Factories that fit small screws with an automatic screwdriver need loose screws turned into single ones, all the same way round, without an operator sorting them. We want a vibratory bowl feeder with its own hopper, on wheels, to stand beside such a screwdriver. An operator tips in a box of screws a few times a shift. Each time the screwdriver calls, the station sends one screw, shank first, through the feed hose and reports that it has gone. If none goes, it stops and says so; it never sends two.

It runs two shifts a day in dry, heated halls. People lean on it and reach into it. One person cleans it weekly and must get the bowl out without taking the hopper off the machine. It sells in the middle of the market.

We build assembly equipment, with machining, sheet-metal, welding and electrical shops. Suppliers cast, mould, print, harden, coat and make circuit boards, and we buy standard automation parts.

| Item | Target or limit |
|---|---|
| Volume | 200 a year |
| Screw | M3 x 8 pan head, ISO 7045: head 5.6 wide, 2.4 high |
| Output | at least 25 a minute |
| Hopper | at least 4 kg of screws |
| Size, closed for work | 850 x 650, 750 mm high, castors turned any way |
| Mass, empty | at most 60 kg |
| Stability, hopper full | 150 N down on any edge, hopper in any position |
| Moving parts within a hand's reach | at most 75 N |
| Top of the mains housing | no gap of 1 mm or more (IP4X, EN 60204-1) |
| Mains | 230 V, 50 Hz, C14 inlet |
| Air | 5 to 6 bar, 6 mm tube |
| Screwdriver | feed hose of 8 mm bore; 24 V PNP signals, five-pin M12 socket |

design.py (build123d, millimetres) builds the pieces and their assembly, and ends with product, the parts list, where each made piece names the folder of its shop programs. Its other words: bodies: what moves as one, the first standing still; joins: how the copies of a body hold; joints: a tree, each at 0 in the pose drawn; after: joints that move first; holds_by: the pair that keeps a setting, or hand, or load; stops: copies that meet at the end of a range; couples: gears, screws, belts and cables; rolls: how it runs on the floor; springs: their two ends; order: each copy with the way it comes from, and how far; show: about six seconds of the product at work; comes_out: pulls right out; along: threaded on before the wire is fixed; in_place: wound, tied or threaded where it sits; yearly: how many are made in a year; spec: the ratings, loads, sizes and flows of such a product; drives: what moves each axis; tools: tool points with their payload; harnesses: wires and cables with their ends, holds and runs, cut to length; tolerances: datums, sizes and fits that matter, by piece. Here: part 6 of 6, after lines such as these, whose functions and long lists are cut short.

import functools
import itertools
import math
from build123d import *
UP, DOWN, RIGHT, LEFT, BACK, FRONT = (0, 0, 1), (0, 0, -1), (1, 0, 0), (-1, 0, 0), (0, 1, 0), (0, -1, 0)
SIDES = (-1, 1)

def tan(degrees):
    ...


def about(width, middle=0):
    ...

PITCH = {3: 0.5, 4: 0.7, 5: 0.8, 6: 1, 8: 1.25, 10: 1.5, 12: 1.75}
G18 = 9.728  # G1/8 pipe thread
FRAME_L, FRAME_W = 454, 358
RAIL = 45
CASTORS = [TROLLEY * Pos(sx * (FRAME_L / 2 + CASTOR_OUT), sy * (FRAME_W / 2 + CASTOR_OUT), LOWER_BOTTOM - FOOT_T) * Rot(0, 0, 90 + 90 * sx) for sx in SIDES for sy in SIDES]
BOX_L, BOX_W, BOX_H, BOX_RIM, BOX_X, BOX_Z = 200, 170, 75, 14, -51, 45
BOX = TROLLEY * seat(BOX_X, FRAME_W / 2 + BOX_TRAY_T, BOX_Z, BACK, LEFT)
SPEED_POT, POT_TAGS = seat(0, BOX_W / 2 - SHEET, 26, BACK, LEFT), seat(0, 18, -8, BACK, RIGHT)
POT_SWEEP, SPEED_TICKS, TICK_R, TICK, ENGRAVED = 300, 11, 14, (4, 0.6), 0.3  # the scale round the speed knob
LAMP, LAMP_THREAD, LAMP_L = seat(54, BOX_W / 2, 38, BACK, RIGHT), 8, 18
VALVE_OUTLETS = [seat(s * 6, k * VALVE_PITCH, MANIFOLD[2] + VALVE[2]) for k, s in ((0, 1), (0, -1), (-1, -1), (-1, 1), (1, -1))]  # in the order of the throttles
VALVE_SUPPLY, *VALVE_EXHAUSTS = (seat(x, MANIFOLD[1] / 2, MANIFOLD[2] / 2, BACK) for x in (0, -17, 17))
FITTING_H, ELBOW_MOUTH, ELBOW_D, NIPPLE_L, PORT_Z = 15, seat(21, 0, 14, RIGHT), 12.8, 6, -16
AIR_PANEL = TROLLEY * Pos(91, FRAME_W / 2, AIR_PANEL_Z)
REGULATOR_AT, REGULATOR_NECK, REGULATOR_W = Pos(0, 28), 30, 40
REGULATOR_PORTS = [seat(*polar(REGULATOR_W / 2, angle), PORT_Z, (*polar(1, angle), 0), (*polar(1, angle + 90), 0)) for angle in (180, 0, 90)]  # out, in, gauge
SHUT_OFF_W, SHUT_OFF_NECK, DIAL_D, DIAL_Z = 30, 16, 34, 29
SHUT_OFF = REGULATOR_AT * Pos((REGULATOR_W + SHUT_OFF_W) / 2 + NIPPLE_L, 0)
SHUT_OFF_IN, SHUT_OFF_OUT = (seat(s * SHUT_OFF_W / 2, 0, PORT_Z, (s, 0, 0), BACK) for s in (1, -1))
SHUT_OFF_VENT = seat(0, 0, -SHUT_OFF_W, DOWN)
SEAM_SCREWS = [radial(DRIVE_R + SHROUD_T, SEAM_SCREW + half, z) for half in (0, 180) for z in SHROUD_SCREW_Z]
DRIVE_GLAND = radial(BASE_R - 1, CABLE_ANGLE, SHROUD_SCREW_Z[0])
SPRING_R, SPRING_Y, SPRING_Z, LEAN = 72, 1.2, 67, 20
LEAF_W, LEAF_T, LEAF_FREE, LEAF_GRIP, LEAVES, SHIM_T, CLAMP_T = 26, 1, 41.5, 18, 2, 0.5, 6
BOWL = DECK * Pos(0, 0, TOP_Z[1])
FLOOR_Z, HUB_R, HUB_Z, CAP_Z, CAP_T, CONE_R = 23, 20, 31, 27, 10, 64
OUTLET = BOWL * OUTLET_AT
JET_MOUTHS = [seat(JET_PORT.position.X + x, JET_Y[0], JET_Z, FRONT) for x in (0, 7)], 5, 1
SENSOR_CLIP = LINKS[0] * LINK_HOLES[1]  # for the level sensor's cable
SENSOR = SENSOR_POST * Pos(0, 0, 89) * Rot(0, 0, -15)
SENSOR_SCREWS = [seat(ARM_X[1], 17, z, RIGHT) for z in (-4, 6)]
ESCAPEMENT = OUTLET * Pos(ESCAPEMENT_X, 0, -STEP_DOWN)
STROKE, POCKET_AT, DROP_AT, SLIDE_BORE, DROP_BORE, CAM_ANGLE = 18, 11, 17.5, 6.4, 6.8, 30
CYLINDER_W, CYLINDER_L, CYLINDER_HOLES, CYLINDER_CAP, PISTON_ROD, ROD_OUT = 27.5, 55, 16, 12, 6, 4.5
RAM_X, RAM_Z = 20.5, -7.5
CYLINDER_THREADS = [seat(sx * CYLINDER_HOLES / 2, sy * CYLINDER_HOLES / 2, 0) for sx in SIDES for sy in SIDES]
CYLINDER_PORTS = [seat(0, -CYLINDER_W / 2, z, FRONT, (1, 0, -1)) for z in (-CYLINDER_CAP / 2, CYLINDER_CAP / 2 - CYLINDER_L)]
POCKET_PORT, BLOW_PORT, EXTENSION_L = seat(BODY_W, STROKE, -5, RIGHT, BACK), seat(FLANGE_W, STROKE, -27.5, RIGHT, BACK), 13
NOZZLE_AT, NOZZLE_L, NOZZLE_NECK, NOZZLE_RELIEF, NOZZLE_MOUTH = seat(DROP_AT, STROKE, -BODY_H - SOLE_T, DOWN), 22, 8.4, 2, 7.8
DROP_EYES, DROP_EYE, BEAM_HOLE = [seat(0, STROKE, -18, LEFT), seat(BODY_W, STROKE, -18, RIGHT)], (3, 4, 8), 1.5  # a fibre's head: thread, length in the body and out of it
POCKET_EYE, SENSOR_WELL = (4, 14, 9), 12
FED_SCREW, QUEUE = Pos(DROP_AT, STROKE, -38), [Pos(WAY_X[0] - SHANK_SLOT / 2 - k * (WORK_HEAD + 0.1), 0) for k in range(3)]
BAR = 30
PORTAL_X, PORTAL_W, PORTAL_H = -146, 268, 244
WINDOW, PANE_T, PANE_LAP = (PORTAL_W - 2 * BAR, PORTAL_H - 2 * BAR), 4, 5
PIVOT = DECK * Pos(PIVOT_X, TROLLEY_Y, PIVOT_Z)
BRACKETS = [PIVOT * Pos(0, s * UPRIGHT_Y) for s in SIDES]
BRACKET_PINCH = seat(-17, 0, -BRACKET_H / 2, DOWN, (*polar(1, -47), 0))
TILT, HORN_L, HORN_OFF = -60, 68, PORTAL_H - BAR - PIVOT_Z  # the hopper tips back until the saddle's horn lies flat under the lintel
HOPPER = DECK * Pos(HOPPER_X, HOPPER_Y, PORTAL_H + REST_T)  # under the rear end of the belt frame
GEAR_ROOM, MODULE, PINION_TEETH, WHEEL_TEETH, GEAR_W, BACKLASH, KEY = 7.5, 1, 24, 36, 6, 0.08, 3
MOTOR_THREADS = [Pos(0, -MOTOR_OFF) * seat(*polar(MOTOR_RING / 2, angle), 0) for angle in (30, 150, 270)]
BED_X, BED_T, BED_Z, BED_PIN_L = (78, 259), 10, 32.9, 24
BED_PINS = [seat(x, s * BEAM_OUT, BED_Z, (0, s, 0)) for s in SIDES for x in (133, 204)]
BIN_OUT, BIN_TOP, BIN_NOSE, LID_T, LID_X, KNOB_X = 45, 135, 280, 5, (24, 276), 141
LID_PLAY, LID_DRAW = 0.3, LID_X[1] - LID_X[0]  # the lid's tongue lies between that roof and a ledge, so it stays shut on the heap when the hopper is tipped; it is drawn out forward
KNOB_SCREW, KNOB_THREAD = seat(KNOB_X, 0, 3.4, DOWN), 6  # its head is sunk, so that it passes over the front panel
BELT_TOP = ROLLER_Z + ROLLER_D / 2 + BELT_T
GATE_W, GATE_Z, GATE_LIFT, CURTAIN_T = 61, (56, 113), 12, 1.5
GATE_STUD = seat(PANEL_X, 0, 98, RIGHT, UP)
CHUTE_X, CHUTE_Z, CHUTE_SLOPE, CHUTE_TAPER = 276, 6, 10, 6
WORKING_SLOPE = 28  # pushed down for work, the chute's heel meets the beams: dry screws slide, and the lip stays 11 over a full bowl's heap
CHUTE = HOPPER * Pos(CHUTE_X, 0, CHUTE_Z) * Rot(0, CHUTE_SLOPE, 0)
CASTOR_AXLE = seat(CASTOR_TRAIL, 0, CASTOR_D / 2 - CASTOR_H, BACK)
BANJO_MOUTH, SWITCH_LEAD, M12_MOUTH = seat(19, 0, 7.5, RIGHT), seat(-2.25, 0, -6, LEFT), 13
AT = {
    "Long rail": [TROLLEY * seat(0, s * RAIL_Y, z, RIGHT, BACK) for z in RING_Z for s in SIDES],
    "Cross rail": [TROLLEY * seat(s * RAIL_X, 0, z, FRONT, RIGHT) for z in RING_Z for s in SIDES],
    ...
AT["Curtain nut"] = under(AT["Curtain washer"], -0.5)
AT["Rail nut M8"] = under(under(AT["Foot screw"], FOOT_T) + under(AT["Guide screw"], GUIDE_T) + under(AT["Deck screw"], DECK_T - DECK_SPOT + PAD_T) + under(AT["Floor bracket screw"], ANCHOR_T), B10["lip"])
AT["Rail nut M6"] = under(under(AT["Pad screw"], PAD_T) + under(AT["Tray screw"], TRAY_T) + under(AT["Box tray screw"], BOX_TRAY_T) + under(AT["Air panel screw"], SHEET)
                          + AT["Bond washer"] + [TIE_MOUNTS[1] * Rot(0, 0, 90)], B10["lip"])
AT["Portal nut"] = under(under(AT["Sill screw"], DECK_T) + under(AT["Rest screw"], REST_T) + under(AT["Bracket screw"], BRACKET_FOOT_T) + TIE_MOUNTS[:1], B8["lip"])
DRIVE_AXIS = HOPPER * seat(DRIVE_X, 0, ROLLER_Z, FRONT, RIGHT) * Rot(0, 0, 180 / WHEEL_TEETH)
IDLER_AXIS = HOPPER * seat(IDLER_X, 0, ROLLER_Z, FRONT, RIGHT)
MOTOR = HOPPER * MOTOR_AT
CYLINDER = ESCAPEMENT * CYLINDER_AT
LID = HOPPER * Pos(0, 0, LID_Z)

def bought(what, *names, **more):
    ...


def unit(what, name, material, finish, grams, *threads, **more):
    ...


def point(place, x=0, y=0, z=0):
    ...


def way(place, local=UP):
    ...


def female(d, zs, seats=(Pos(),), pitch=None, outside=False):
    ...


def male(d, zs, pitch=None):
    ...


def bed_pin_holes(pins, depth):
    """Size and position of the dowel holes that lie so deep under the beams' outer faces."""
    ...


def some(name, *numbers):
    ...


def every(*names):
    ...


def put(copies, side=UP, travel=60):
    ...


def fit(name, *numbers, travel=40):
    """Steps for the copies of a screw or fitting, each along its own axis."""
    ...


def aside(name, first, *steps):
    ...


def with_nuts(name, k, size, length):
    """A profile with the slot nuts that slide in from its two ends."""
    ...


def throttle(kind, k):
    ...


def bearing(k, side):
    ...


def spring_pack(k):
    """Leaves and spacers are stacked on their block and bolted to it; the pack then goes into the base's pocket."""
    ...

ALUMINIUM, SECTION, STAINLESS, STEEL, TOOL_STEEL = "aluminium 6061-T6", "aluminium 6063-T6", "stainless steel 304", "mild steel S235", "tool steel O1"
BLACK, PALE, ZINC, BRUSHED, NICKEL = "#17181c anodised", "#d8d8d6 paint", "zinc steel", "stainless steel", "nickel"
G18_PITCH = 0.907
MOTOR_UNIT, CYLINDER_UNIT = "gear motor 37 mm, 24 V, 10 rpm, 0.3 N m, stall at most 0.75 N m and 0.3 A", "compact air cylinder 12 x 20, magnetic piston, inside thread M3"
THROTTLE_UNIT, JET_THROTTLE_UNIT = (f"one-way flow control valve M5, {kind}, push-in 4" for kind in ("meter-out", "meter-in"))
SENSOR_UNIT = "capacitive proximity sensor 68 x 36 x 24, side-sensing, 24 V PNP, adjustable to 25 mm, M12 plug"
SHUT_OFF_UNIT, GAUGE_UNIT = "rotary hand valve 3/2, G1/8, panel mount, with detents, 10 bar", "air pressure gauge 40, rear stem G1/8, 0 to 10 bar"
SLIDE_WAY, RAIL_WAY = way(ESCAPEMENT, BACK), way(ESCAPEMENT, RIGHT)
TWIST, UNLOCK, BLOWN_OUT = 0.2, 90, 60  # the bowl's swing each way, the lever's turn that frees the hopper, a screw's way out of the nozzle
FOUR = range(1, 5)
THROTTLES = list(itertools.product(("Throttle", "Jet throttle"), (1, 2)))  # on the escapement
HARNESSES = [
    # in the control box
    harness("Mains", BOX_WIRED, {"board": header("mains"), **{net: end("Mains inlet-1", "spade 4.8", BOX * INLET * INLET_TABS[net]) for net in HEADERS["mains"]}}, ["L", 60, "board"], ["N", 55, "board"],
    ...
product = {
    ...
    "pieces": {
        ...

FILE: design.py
        **unit("solenoid valve terminal, size 10: one 5/2, three 3/2, 24 V 1 W each, M12 plug", "Valve terminal", "aluminium", "aluminium", 330,
               female(G18, (0, -8), [VALVE_SUPPLY, *VALVE_EXHAUSTS], G18_PITCH), female(5, (0, -5), VALVE_OUTLETS)),
        **unit("push-in pneumatic fitting M5, 4 mm tube, straight, 10 bar", "Outlet fitting", "brass", NICKEL, 5, male(5, (0, -4))),
        **bought("push-in fitting G1/8, 6 mm", "Supply fitting", material="brass", finish=NICKEL, grams=10, threads=male(G18, (0, -6), G18_PITCH)),
        **unit("push-in elbow G1/8, 6 mm tube, swivelling, 10 bar", "Elbow fitting", "brass", NICKEL, 20, male(G18, (0, -6), G18_PITCH)),
        **unit(SHUT_OFF_UNIT, "Shut-off valve", "aluminium", "aluminium", 65, female(G18, (0, -8), [SHUT_OFF_IN, SHUT_OFF_OUT, SHUT_OFF_VENT], G18_PITCH), male(SHUT_OFF_NECK, (0, 8), 1.5)),
        **unit(SHUT_OFF_UNIT, "Shut-off knob", "PA6", "red plastic", 7),
        **unit("double nipple G1/8, hexagon 14, brass", "Double nipple", "brass", NICKEL, 12, male(G18, (0, -6), G18_PITCH), male(G18, (NIPPLE_L, NIPPLE_L + 6), G18_PITCH)),
        **unit(GAUGE_UNIT, "Gauge", "mild steel", "black paint", 65, male(G18, (0, -8), G18_PITCH)),
        **unit(GAUGE_UNIT, "Gauge dial", "aluminium", "white paint", 1),
        **unit("sintered silencer G1/8", "Silencer", "sintered bronze", "brass", 7, male(G18, (0, -6), G18_PITCH)),
        **unit("air filter regulator G1/8, 0.5 to 8 bar", "Filter regulator", "aluminium", "grey plastic", 180, female(G18, (0, -8), REGULATOR_PORTS, G18_PITCH), male(REGULATOR_NECK, (0, 12), 1.5)),
        **unit("panel nut M30 x 1.5", "Regulator nut", "PA6", "black plastic", 3, female(REGULATOR_NECK, (0, 6), pitch=1.5)),
        **unit(SENSOR_UNIT, "Level sensor", "PBT-GF30", "black plastic", 100, female(4, (-6, -14), SENSOR_SCREWS)),
        **unit(SENSOR_UNIT, "Level sensor plug", "brass", NICKEL, 8, male(12, (3, 13), 1)),
        **unit("circular cable socket M12 A, 4 pins, angled, 250 V, 4 A", "Level cable socket", "PA6", "black plastic", 12, female(12, (5, M12_MOUTH), pitch=1)),
        **unit("fibre-optic sensor amplifier 66 x 32 x 10, 24 V PNP, teach-in, 0.25 ms, with cable", "Part sensor", "PC", "black plastic", 20),
        **unit("fibre-optic sensor head M3, through-beam, core 1 mm, with lock nut and plastic fibre", "Drop fibre head", "brass", NICKEL, 1, male(DROP_EYE[0], (0, -DROP_EYE[1]))),
        **unit("fibre-optic sensor head M4, coaxial reflex, with lock nut and twin plastic fibre", "Pocket fibre head", "brass", NICKEL, 3, male(POCKET_EYE[0], (0, -POCKET_EYE[1]))),
        **unit(CYLINDER_UNIT, "Air cylinder", "aluminium", "aluminium", 90, female(4, (0, -CYLINDER_CAP), CYLINDER_THREADS), female(5, (0, -4.5), CYLINDER_PORTS)),
        **unit(CYLINDER_UNIT, "Piston rod", STAINLESS, BRUSHED, 10, female(3, (ROD_OUT, ROD_OUT - 11))),
        **unit("cylinder switch for T-groove, 24 V PNP, with clamp screw", "Cylinder switch", "PA6", "black plastic", 2),
        **unit(THROTTLE_UNIT, "Throttle stem", "brass", NICKEL, 7, male(5, (0, -3.5))),
        **unit(THROTTLE_UNIT, "Throttle banjo", "PBT-GF30", "light grey plastic", 2),
        **unit(JET_THROTTLE_UNIT, "Jet throttle stem", "brass", NICKEL, 7, male(5, (0, -3.5))),
        **unit(JET_THROTTLE_UNIT, "Jet throttle banjo", "PBT-GF30", "light grey plastic", 2),
        **unit("port extension M5 x 13", "Port extension", "brass", "brass", 4, male(5, (0, -3.5)), female(5, (EXTENSION_L, EXTENSION_L - 5))),
        **unit("glazing strip for slot 8 and a 4 mm pane, EPDM", "Pane gasket", "rubber EPDM", "black rubber", 55),
        **unit("adjustable clamping lever M6 x 30, lever 45 mm, zinc", "Clamping lever", "zinc", "black plastic", 36, male(6, (0, -30))),
        **unit("star knob 40, M6 threaded bush, DIN 6336", "Star knob", "PA6", "black plastic", 22, female(KNOB_THREAD, (0, 14))),
        **unit(MOTOR_UNIT, "Gear motor", "mild steel", ZINC, 163, female(3, (0, -6), MOTOR_THREADS)),
        **unit(MOTOR_UNIT, "Gear motor shaft", "steel C45", "steel", 7),
        **unit("endless conveyor belt 68 x 534 x 1.2, PU on fabric", "Belt", "TPU", "dark green plastic", 50),
    },
    "bodies": {
        "frame": ["Deck-1"],
        "bowl": [*every("Bowl", "Bowl washer", "Centre screw", "Outlet track", "Outlet guide", "Outlet screw", "Rim guide", "Rim screw", "Wiper", "Wiper screw", "Workpiece", "Top plate", "Top plate screw",
                        "Centre spring", "Insert M3", "Insert M4", "Track dowel", "Bowl dowel", "Spring carrier", "Block screw", "Armature", "Armature plate", "Armature screw"),
                 *some("Spring block", 1, 2, 3), *every("Spring clamp", "Spring spacer")[1::2], *every("Spring bolt")[2::4], *every("Spring bolt")[3::4], "Jet throttle stem-3", "Jet throttle banjo-3"],
        "pocket slide": every("Pocket slide", "Piston rod", "Coupling screw", "Coupling nut"),
        "clamping lever": ["Clamping lever-1"],
        "hopper": [*every("Pivot bar", "Pivot washer", "Pivot screw", "Hopper saddle", "Saddle pinch screw", "Saddle screw", "Hopper soleplate", "Soleplate screw", "Gear side beam", "Plain side beam",
                          "Slider bed", "Bed screw", "Bed dowel", "Motor plate", "Motor plate screw", "Motor plate dowel", "Gear motor", "Motor screw", "Idler axle", "Tension screw", "Belt",
                          "Front side wall", "Rear side wall", "Strip screw", "Sloping wall", "Front panel", "Bin screw", "Bin nut", "Rear cover", "Rear cover screw", "Gate stud",
                          "Chute screw", "Chute washer", "Belt control case", "Case screw", "Case end", "Case end screw", "Belt board", "Case gland", "Lead bush"),
                   *some("Side strip", 1, 2), *some("Bearing outer ring", 1, 2), *some("Bearing inner ring", 3, 4)],
        "motor shaft": every("Gear motor shaft", "Motor pinion"),
        "drive roller": [*every("Drive roller", "Roller gear", "Gear key"), *some("Bearing inner ring", 1, 2)],
        "idler roller": ["Idler roller-1", *some("Bearing outer ring", 3, 4)],
        "gate": every("Gate", "Curtain", "Curtain screw", "Curtain washer", "Curtain nut"),
        "wing nut": ["Wing nut-1"],
        "chute": ["Chute-1"],
        "lid": every("Lid", "Star knob", "Knob screw"),
        "shut-off knob": ["Shut-off knob-1"],
        "fed screw": ["Fed screw-1"],
        "speed knob": every("Potentiometer shaft", "Speed knob"),
        **{f"castor {k}": [f"Castor fork-{k}"] for k in FOUR},
        **{f"wheel {k}": [f"Castor wheel-{k}"] for k in FOUR},
    },

    "joins": [
        ["Magnet core-1", "Magnet foot-1", "weld"], ["Armature-1", "Armature plate-1", "weld"],
        ["Bobbin-1", "Magnet core-1", "glue"], ["Coil-1", "Bobbin-1", "glue"], ["Coil shell-1", "Magnet foot-1", "glue"],
        ["Coil wrap-1", "Coil-1", "glue"], *[[tab, "Bobbin-1", "press"] for tab in every("Coil tab")], *[[tab, "Coil-1", "solder"] for tab in every("Coil tab")],
        *[["Potting-1", copy, "glue"] for copy in every("Coil shell", "Magnet core", "Bobbin", "Coil wrap", "Coil tab")],
        ["Seam strip-1", "Rear shroud-1", "weld"], ["Seam strip-2", "Front shroud-1", "weld"],
        *[[copy, "Control box-1", "weld"] for copy in every("Box end")], *[[copy, "Control box cover-1", "glue"] for copy in every("Box seal")],
        ["Clamp link-1", "Stand post-1", "clamp"], ["Clamp link-2", "Stand post-1", "clamp"],
        ["Clamp link-1", "Sensor post-1", "clamp"], ["Clamp link-2", "Escapement stub-1", "clamp"],
        ["Sensor holder-1", "Sensor post-1", "clamp"], ["Hopper saddle-1", "Pivot bar-1", "clamp"],
        ["Cylinder switch-1", "Air cylinder-1", "clamp"], ["Nozzle ring-1", "Outlet nozzle-1", "press"],
        *[[copy, "Bowl-1", "press"] for copy in every("Insert M3", "Insert M4", "Track dowel")],
        *[[screw, "Bowl-1", "rests"] for screw in every("Workpiece")],
        *[[screw, "Escapement body-1", "rests"] for screw in every("Queued screw")[:2]],
        *[[screw, rail, "rests"] for screw in every("Queued screw")[2:] for rail in every("Inner feed rail", "Outer feed rail")],
        ["Lead bush-1", "Belt control case-1", "snap"], ["Mains inlet-1", "Control box-1", "snap"], ["Speed knob-1", "Potentiometer shaft-1", "press"],
        *[[stud, "Control box-1", "press"] for stud in some("Standoff", *FOUR) + some("Earth stud", *FOUR, 5) + every("Cover nut")],
        ["Earth stud-6", "Control box cover-1", "press"], ["Gate stud-1", "Front panel-1", "press"],
        *[[dowel, "Slider bed-1", "press"] for dowel in every("Bed dowel")], ["Bowl dowel-1", "Top plate-1", "press"],
        ["Rail dowel-1", "Escapement body-1", "press"], ["Motor plate dowel-1", "Motor plate-1", "press"],
        ["Bearing outer ring-1", "Gear side beam-1", "press"], ["Bearing outer ring-2", "Plain side beam-1", "press"],
        *[[f"Bearing inner ring-{k}", "Drive roller-1", "press"] for k in (1, 2)],
        *[[f"Bearing inner ring-{k}", "Idler axle-1", "press"] for k in (3, 4)],
        *[[f"Bearing outer ring-{k}", "Idler roller-1", "press"] for k in (3, 4)],
    ],
    "tolerances": {
        "Gear side beam": bed_pin_holes(BED_PINS[:2], BED_PIN_L / 2),
        "Plain side beam": bed_pin_holes(BED_PINS[2:], BED_PIN_L / 2),
        "Slider bed": bed_pin_holes(BED_PINS, BED_PIN_L),
    },
    "joints": [
        # The leaning leaves make the bowl rise as it twists clockwise, as a left-hand screw would
        {"name": "vibration", "type": "screw", "on": "frame", "moves": "bowl", "at": point(BOWL), "axis": UP, "range": [-TWIST, TWIST], "pitch": round(-2 * math.pi * SPRING_R * tan(LEAN))},
        {"name": "escapement", "type": "slide", "on": "frame", "moves": "pocket slide", "at": point(ESCAPEMENT, RAM_X, 0, RAM_Z), "axis": SLIDE_WAY, "range": [0, STROKE]},
        {"name": "screw drop", "type": "slide", "on": "frame", "moves": "fed screw", "at": point(ESCAPEMENT * FED_SCREW), "axis": DOWN, "range": [0, BLOWN_OUT], "comes_out": True, "holds_by": "load"},
        {"name": "tilt clamp", "type": "screw", "on": "frame", "moves": "clamping lever", "at": point(BRACKETS[0] * BRACKET_PINCH), "axis": DOWN, "range": [0, UNLOCK], "pitch": PITCH[6]},
        {"name": "hopper tilt", "type": "hinge", "on": "frame", "moves": "hopper", "at": point(PIVOT), "axis": BACK, "range": [TILT, 0], "after": {"tilt clamp": UNLOCK}, "holds_by": ["Pivot bracket-1", "Pivot bar-1"]},
        {"name": "belt motor", "type": "hinge", "on": "hopper", "moves": "motor shaft", "at": point(MOTOR), "axis": FRONT},
        {"name": "drive roller", "type": "hinge", "on": "hopper", "moves": "drive roller", "at": point(DRIVE_AXIS), "axis": BACK},
        {"name": "idler roller", "type": "hinge", "on": "hopper", "moves": "idler roller", "at": point(IDLER_AXIS), "axis": BACK},
        {"name": "gate clamp", "type": "screw", "on": "hopper", "moves": "wing nut", "at": point(HOPPER * GATE_STUD), "axis": RIGHT, "range": [0, 180], "pitch": PITCH[4]},
        {"name": "gate", "type": "slide", "on": "hopper", "moves": "gate", "at": point(HOPPER * GATE_STUD), "axis": UP, "range": [0, GATE_LIFT], "after": {"gate clamp": 180}, "holds_by": ["Wing nut-1", "Gate-1"]},
        {"name": "chute", "type": "hinge", "on": "hopper", "moves": "chute", "at": point(CHUTE), "axis": BACK, "range": [-CHUTE_SLOPE, WORKING_SLOPE - CHUTE_SLOPE], "holds_by": ["Chute washer-1", "Chute-1"]},
        {"name": "lid", "type": "slide", "on": "hopper", "moves": "lid", "at": point(LID, KNOB_X), "axis": RIGHT, "range": [0, LID_DRAW], "comes_out": True},
        {"name": "feed rate", "type": "hinge", "on": "frame", "moves": "speed knob", "at": point(BOX * SPEED_POT), "axis": UP, "range": about(POT_SWEEP), "holds_by": ["Potentiometer-1", "Potentiometer shaft-1"]},
        {"name": "air shut-off", "type": "hinge", "on": "frame", "moves": "shut-off knob", "at": point(AIR_PANEL * SHUT_OFF), "axis": DOWN, "range": [0, 90], "holds_by": ["Shut-off valve-1", "Shut-off knob-1"]},
        *[{"name": f"castor {k}", "type": "hinge", "on": "frame", "moves": f"castor {k}", "at": point(place), "axis": UP} for k, place in zip(FOUR, CASTORS)],
        *[{"name": f"wheel {k}", "type": "hinge", "on": f"castor {k}", "moves": f"wheel {k}", "at": point(place * CASTOR_AXLE), "axis": BACK} for k, place in zip(FOUR, CASTORS)],
    ],
    "stops": [
        {"joint": "escapement", "at": 0, "between": ["Pocket slide-1", "Stop plate-1"]},
        {"joint": "escapement", "at": STROKE, "between": ["Pocket slide-1", "Cylinder plate-1"]},
        {"joint": "hopper tilt", "at": 0, "between": ["Gear side beam-1", "Hopper rest-1"]},
        {"joint": "hopper tilt", "at": TILT, "between": ["Hopper saddle-1", "Lintel-1"]},
        {"joint": "chute", "at": WORKING_SLOPE - CHUTE_SLOPE, "between": ["Chute-1", "Gear side beam-1"]},
        {"joint": "lid", "at": 0, "between": ["Lid-1", "Rear cover-1"]},
        {"joint": "gate", "at": 0, "between": ["Gate-1", "Gate stud-1"]},
        {"joint": "gate", "at": GATE_LIFT, "between": ["Gate-1", "Gate stud-1"]},
    ],
    "couples": [
        {"follows": "drive roller", "drive": "belt motor", "ratio": PINION_TEETH / WHEEL_TEETH, "between": ["Roller gear-1", "Motor pinion-1"]},
        {"follows": "idler roller", "drive": "drive roller", "between": ["Idler roller-1", "Drive roller-1"], "belt": "Belt-1"},
    ],
    "springs": [{"copy": copy, "from": ["frame", point(leaf, 0, -LEAF_FREE / 2 - LEAF_GRIP, LEAF_T / 2)], "to": ["bowl", point(leaf, 0, LEAF_FREE / 2 + LEAF_GRIP, LEAF_T / 2)]}
                for copy, leaf in zip(every("Leaf spring"), AT["Leaf spring"])],
    "drives": [
        {"joint": "vibration", "by": ["Coil-1", "Armature-1"], "rated": 2.8, "peak": 6.1, "speed": 125, "brake": False},  # 110 N mean and 235 N peak pull, 100 Hz
        {"joint": "belt motor", "by": ["Gear motor-1", "Gear motor shaft-1"], "rated": 0.3, "peak": 0.75, "speed": 60, "brake": False},
        {"joint": "escapement", "by": ["Air cylinder-1", "Piston rod-1"], "rated": 51, "peak": 68, "speed": 200, "brake": False},  # pull and push at 6 bar
    ],
    "tools": [
        {"on": "Bowl-1", "at": point(BOWL, z=CAP_Z + CAP_T), "payload_kg": 1},
        {"on": "Slider bed-1", "at": point(HOPPER, sum(BED_X) / 2, 0, BELT_TOP), "payload_kg": 5},
        {"on": "Pocket slide-1", "at": point(ESCAPEMENT, POCKET_AT), "payload_kg": 0.001},
    ],
    # Supplies: 230 V 50 Hz, 0.5 A, from the host's cabinet (whose stop button cuts it) to the fused and switched inlet; 24 V 1.1 A from the power supply; air at 6 bar through the shut-off valve, which vents the lines, to the filter regulator.
    # Magnet, 230 V 0.2 A: triac of the controller board, set by the potentiometer up to a trimmed limit; 3 x 0.75 from the magnet socket, earth on the base.
    # Belt motor, 24 V, at most 0.3 A: transistor of the belt board, which trips after a second at 0.8 of the motor's stall current; two leads through the case's roof; 3 x 0.34 from the hopper socket, up the rear upright.
    # Level sensor, the two part sensors and cylinder switch, 24 V PNP: inputs of the controller board, 3 x 0.25 each. Fibres lead from the part sensors to drop bore (on when dark) and pocket (on when lit).
    # Valves for slide, pocket, blow port and sorting jet, 24 V 0.04 A each: outputs of the controller board, 5 x 0.25. Enable and call in, ready and sent out, all 24 V PNP on a common 0 V: host socket.
    # Pilot lamp, 24 V 0.01 A: output of the controller board, two leads in the box.
    # Earth: the inlet to its own stud in the box; from there leads to the power supply, the cover, the drive's base and the deck, and from the deck to the frame.
    "harnesses": HARNESSES,
    "rolls": {"along": RIGHT, "wheels": [[f"wheel {k}", f"Castor wheel-{k}"] for k in FOUR]},
    "order": [
        # trolley
        *[with_nuts("Long rail", k, RAIL, FRAME_L) for k in FOUR], *[with_nuts("Cross rail", k, RAIL, FRAME_W - 2 * RAIL) for k in FOUR],
        {"put": ["@long rail 1"]}, put("@cross rail 1", BACK), put("@cross rail 2", BACK), put("@long rail 2", BACK),
        put(["Corner guide-1", "Mirrored corner guide-2"], RIGHT, 100), put(["Corner guide-2", "Mirrored corner guide-1"], LEFT, 100),
        *fit("Guide bolt", 1, 3, 5, 7), *fit("Guide screw", 1, 3, 5, 7),
        put(some("Foot plate", *FOUR), DOWN), *fit("Foot screw"),
        *[put([f"Castor {part}-{k}" for part in ("head", "fork", "wheel")], DOWN) for k in FOUR],
        put("Floor bracket-1", LEFT), put("Floor bracket-2", RIGHT), *fit("Floor bracket screw"),
        # valves, air and controls
        put("Tray-1", UP, 200), *fit("Tray screw", travel=200),
        aside("valves", "Valve terminal-1", *fit("Outlet fitting"), *fit("Supply fitting"), *fit("Silencer", 1, 2)), put("@valves", UP, 200), *fit("Valve screw", travel=200),
        *[put(f"@{rail} rail {k}", UP, 140) for rail in ("long", "cross") for k in (3, 4)], *fit("Guide bolt", 2, 4, 6, 8), *fit("Guide screw", 2, 4, 6, 8),
        put(every("Air panel", "Box tray"), BACK), *fit("Air panel screw"), *fit("Box tray screw"),
        aside("air unit", "Filter regulator-1", put("Double nipple-1", RIGHT), put("Shut-off valve-1", RIGHT), *fit("Elbow fitting"), *fit("Silencer", 3), put(every("Gauge", "Gauge dial"), BACK)),
        {"put": ["@air unit"], "path": [[0, 0, -45], [0, 120, 0]]}, put(every("Regulator nut", "Shut-off nut")), put("Shut-off knob-1"),
        aside("control box", "Control box-1", put(some("Standoff", *FOUR) + some("Earth stud", *FOUR), FRONT), put("Earth stud-5", UP, 15), *fit("Cover nut", travel=5), put("Box end-1", RIGHT), put("Box end-2", LEFT),
              {"put": ["Power supply-1"], "path": [[0, 0, 5], [0, 90, 0]]}, *fit("Supply screw"), put("Controller board-1", BACK, 90), *fit("Board screw", travel=90), *fit("Magnet socket"), *fit("Signal socket"),
              *[{"put": nuts, "path": [[0, 0, s * 16], [0, 80, 0]]} for s, nuts in zip(SIDES, (every("Socket nut")[-1:], every("Socket nut")[:-1]))], put("Mains inlet-1"),
              put("Pilot lamp-1"), {"put": ["Lamp nut-1"], "path": [[0, 0, -LAMP_L], [0, 80, 0]]},
              {"put": every("Potentiometer", "Potentiometer shaft"), "path": [[0, 0, -21 - BOX_RIM], [0, 80, 0]]}, put("Potentiometer nut-1"), put("Speed knob-1"), *fit("Earth nut", *FOUR, travel=90)),
        aside("cover", "Control box cover-1", put("Earth stud-6", BACK), put(every("Box seal"), FRONT), *fit("Earth nut", 6, travel=90)),
        put("@control box", BACK), *fit("Box screw", travel=90), put("@cover", BACK, 90), *fit("Box cover screw"),
        put(some("Deck pad", *FOUR), UP, 100), *fit("Pad screw", travel=100),
        # deck with portal and post
        with_nuts("Sill", 1, BAR, WINDOW[0]), with_nuts("Lintel", 1, BAR, PORTAL_W), *[with_nuts("Upright", k, BAR, PORTAL_H - BAR) for k in (1, 2)],
        aside("window", "Pane-1", {"put": ["Pane gasket-1"], "in_place": "wound"}),
        aside("deck", "Deck-1", put("@sill 1"), *fit("Sill screw"), put("@upright 1"), put("@upright 2"), *fit("Upright screw"), put("@window", UP, PORTAL_H), *fit("Lintel screw"),
              put("@lintel 1", FRONT, PORTAL_W + 60), put("Hopper rest-1"), *fit("Rest screw"), put(some("Pivot bracket", 1, 2), LEFT), *fit("Bracket screw", travel=100),
              put("Stand post-1"), put("Post screw-1", DOWN), put("Tie bar-1", DOWN), *fit("Tie bar screw")),
        put("@deck", UP, 100), *fit("Deck screw", travel=100), *fit("Tie mount"), *fit("Upper mount screw"), *fit("Lower mount screw"),
        *fit("Deck bond washer"), *fit("Bond washer"), *fit("Deck bond screw"), *fit("Bond screw"), *fit("Earth nut", 5), *fit("Part sensor", 1), *fit("Part sensor", 2), *fit("Part sensor screw"),
        # vibratory drive; the magnet's gap is gauged before the rear shroud goes on
        aside("coil", "Bobbin-1", *fit("Coil tab"), *[{"put": [copy], "in_place": "wound"} for copy in every("Coil", "Coil wrap")]),
        aside("magnet", "Magnet foot-1", put("Magnet core-1"), put("Coil shell-1"), put("@coil"), {"put": ["Potting-1"], "in_place": "poured"}),
        aside("carrier", "Spring carrier-1", put("Armature plate-1", DOWN), put("Armature-1", DOWN), *fit("Armature screw")), aside("top plate", "Top plate-1", put("Bowl dowel-1")),
        aside("front shroud", "Front shroud-1", put("Seam strip-2", way(SEAM_SCREWS[2]))), aside("rear shroud", "Rear shroud-1", put("Seam strip-1", way(SEAM_SCREWS[0]))),
        aside("drive", "Base mass-1", *[put([f"Buffer {part}-{k}" for part in ("foot", "rubber", "stud")], DOWN) for k in (1, 2, 3)], *fit("Jack screw"), put("@magnet"), *fit("Magnet screw"),
              *spring_pack(0), *spring_pack(1), *spring_pack(2), put("@front shroud", UP, 120), *fit("Shroud screw", 5), put("Drive gland-1", way(DRIVE_GLAND)), put("Earth washer-1"), put("Earth screw-1"),
              put("@carrier"), *fit("Block screw"), put("@rear shroud", UP, 120), *fit("Shroud screw", *FOUR, 6), put("@top plate"), *fit("Top plate screw"), put("Mounting plate-1", DOWN), *fit("Buffer screw")),
        put("@drive", UP, 300), *fit("Plate washer", travel=300), *fit("Plate screw", travel=300),
        # stand, level sensor, escapement and bowl
        aside("sensor stand", "Clamp link-1", put("Sensor post-1"), *fit("Link nut", 1, 2), *fit("Link bolt", 1, 2), put("Sensor holder-1"), put("Holder screw-1", way(SENSOR, FRONT)),
              *[put(copies, way(SENSOR, LEFT)) for copies in ("Sensor arm-1", "Arm screw-1", every("Level sensor", "Level sensor plug"))], *fit("Sensor screw"),
              put("Cable clip-1", way(SENSOR_CLIP)), put("Cable clip screw-1", way(SENSOR_CLIP)), put("Clip screw-1")),
        put("@sensor stand", UP, 200), put("Post ring-1", UP, 200), put("Level cable socket-1", way(SENSOR, FRONT)),
        aside("upper link", "Clamp link-2", *fit("Link nut", 3, 4), *fit("Link bolt", 3, 4)), put("@upper link", UP, 200),
        aside("coupling", "Coupling screw-1", put("Coupling nut-1", SLIDE_WAY)),
        aside("cylinder", every("Air cylinder", "Piston rod"), put("Cylinder switch-1", way(CYLINDER)), put("Cylinder plate-1", way(CYLINDER)), *fit("Cylinder screw"),
              put("@coupling", way(CYLINDER)), put("Tag screw-1")),
        aside("feed rails", "Inner feed rail-1", put("Outer feed rail-1", SLIDE_WAY), *fit("Feed rail screw")),
        aside("keeper", "Keeper bridge-1", put("Keeper strip-1", DOWN), put("Keeper screw-1")),
        aside("escapement", "Escapement sole-1", put("Escapement stub-1", DOWN), put("Stub screw-1"), put("Outlet nozzle-1", DOWN), put("Nozzle ring-1", DOWN), put("Escapement body-1"), *fit("Body screw"),
              put("Pocket fibre head-1", DOWN), *fit("Drop fibre head"), *[put(copies, way(ESCAPEMENT, LEFT)) for copies in ("Rail dowel-1", "@feed rails", "Rail foot screw-1")],
              put("@cylinder", SLIDE_WAY), *fit("Cylinder plate screw", travel=80), put("Pocket slide-1"), put("Stop plate-1", way(CYLINDER)), put(every("Stop plate screw", "Stop plate cap screw"), way(CYLINDER)),
              put("Slide cover-1"), put("Cover bolt-1"), put("Port extension-1", RAIL_WAY), *[throttle(*which) for which in THROTTLES]),
        put("@escapement", UP, 200), put("Fed screw-1", DOWN), *[{"put": [screw], "path": [way(ESCAPEMENT, (-15, 0, 0.6)), [0, 0, 60]]} for screw in every("Queued screw")],
        aside("bowl", "Bowl-1", put(every("Insert M3", "Insert M4", "Track dowel")), put("Outlet track-1"), put("Outlet guide-1"), *fit("Outlet screw"), throttle("Jet throttle", 3),
              put("Rim guide-1"), *fit("Rim screw"), put("Wiper-1"), *fit("Wiper screw")),
        put("@bowl", UP, 200), *[put(copy, UP, 200) for copy in every("Bowl washer", "Centre spring", "Centre screw")], put("@keeper"), put("Bridge bolt-1"),
        put(every("Workpiece"), way(OUTLET, (0, -0.6, 0.8)), 80),
        # belt hopper
        aside("drive roller", "Drive roller-1", put("Gear key-1", way(DRIVE_AXIS, RIGHT)), put("Roller gear-1", FRONT)),
        aside("idler", "Idler axle-1", bearing(3, FRONT), put("Idler roller-1", BACK, 100), bearing(4, BACK)),
        aside("motor", "Motor plate-1", put("Motor plate dowel-1", FRONT), put(every("Gear motor", "Gear motor shaft"), BACK), *fit("Motor screw"), put("Motor pinion-1", FRONT)),
        aside("plain beam", "Plain side beam-1", bearing(2, FRONT)), aside("case", "Belt control case-1", put("Lead bush-1")),
        aside("gate", "Gate-1", put("Curtain-1", RIGHT), *fit("Curtain screw"), *fit("Curtain washer"), *fit("Curtain nut")),
        aside("front panel", "Front panel-1", put("Gate stud-1", LEFT), put("@gate", RIGHT), put("Wing nut-1", RIGHT)),
        aside("hopper", "Gear side beam-1", bearing(1, BACK), put("@drive roller", BACK), put("@motor", BACK, 120), put("Motor plate screw-1", FRONT), put("Slider bed-1", BACK, 120),
              *fit("Bed dowel", 1, 2), *fit("Bed screw", 1, 2, 3), put("@idler", BACK, 120), put("Belt-1", BACK, 120), put("@plain beam", BACK), *fit("Bed dowel", 3, 4), *fit("Bed screw", 4, 5, 6),
              *fit("Tension screw"), put("Hopper soleplate-1", DOWN), *fit("Soleplate screw"), put("Hopper saddle-1", DOWN), *fit("Saddle screw", travel=25),
              put("@case", DOWN), {"put": every("Case screw"), "path": [[0, 0, -20], [0, -40, 0]]}, put("Case gland-1", DOWN), put("Belt board-1", BACK, 100),
              put("Case end-1", FRONT), put("Case end-2", BACK), *fit("Case end screw"),
              put(every("Front side wall", "Rear side wall")), put(some("Side strip", 1, 2), UP, 120), *fit("Strip screw", travel=120), put("Sloping wall-1", UP, 120), put("@front panel", UP, 120),
              *fit("Bin screw"), *[{"put": some("Bin nut", k, k + 1), "path": [[0, y, 0], [x, 0, 0]]} for k, y, x in ((1, 7, -80), (3, 7, 60), (5, -7, -80), (7, -7, 60))],
              put("Rear cover-1", LEFT, 80), *fit("Rear cover screw"), put("Chute-1", RIGHT, 100), *fit("Chute washer"), *fit("Chute screw")),
        put("@hopper", UP, 200), put("Pivot bar-1", FRONT, 300), *fit("Pivot washer"), *fit("Pivot screw"), put("Saddle pinch screw-1", LEFT, 40),
        *[put(copy, DOWN, 40) for copy in every("Drag spring", "Drag screw", "Clamping lever")],
        aside("lid", "Lid-1", put("Knob screw-1", DOWN), put("Star knob-1")), put("@lid", RIGHT, LID_DRAW + 30),
    ],
    "show": [
        {"move": {"tilt clamp": UNLOCK}, "seconds": 0.3}, {"move": {"hopper tilt": TILT}, "seconds": 0.8}, {"move": {"hopper tilt": 0}, "seconds": 0.8},
        {"move": {"tilt clamp": 0, "lid": LID_DRAW / 2}, "seconds": 0.5}, {"move": {"lid": 0, "chute": WORKING_SLOPE - CHUTE_SLOPE}, "seconds": 0.5},
        *[{"move": {"vibration": TWIST * (-1) ** k, "belt motor": 30 * (k + 1), **feed}, "seconds": 0.2, "steady": True}
          for k, feed in enumerate([{}] * 6 + [{"escapement": STROKE * n / 3} for n in (1, 2, 3, 2, 1, 0)] + [{"screw drop": BLOWN_OUT * n / 4} for n in FOUR])],
    ],
    "spec": {
        "size": [699, 485, 677],
        "grams": 51000,
        "volts": 230, "watts": 75,
        "mates": [["Level sensor plug-1", "M12 male"], ["Signal socket-7", "M12 female"], ["Lintel-1", "slot B8"], ["Long rail-3", "slot B10"], ["Elbow fitting-2", "push-in 6"], ["Outlet nozzle-1", "tube 8"]],
        "work": [{"drive": "escapement", "by": "fluid", "out": "escapement", "travel": STROKE, "newtons": 20, "rated": 51}],
        "flows": [
            {"of": "air", "bar": 6, "in": point(AT["Jet throttle"][0] * BANJO_MOUTH, z=-3), "out": point(ESCAPEMENT * NOZZLE_AT, z=37), "open": {"escapement": 0}, "shut": {"escapement": STROKE}, "bore": 1.8},
            {"of": "air", "bar": 6, "in": point(AT["Jet throttle"][1] * BANJO_MOUTH, z=-3), "out": point(ESCAPEMENT * NOZZLE_AT, z=37), "bore": 1.8},
            *[{"of": "air", "bar": 6, "in": point(AT["Jet throttle"][2] * BANJO_MOUTH, z=-3), "out": point(OUTLET * mouth, z=-1.5), "bore": 1.4} for mouth in JET_MOUTHS[0]],
        ],
        "loads": [{"on": "Slider bed-1", "newtons": 50, "way": DOWN}, {"on": "Bowl-1", "newtons": 10, "way": DOWN}, {"in": "Air cylinder-1", "bar": 6}],
    },
}
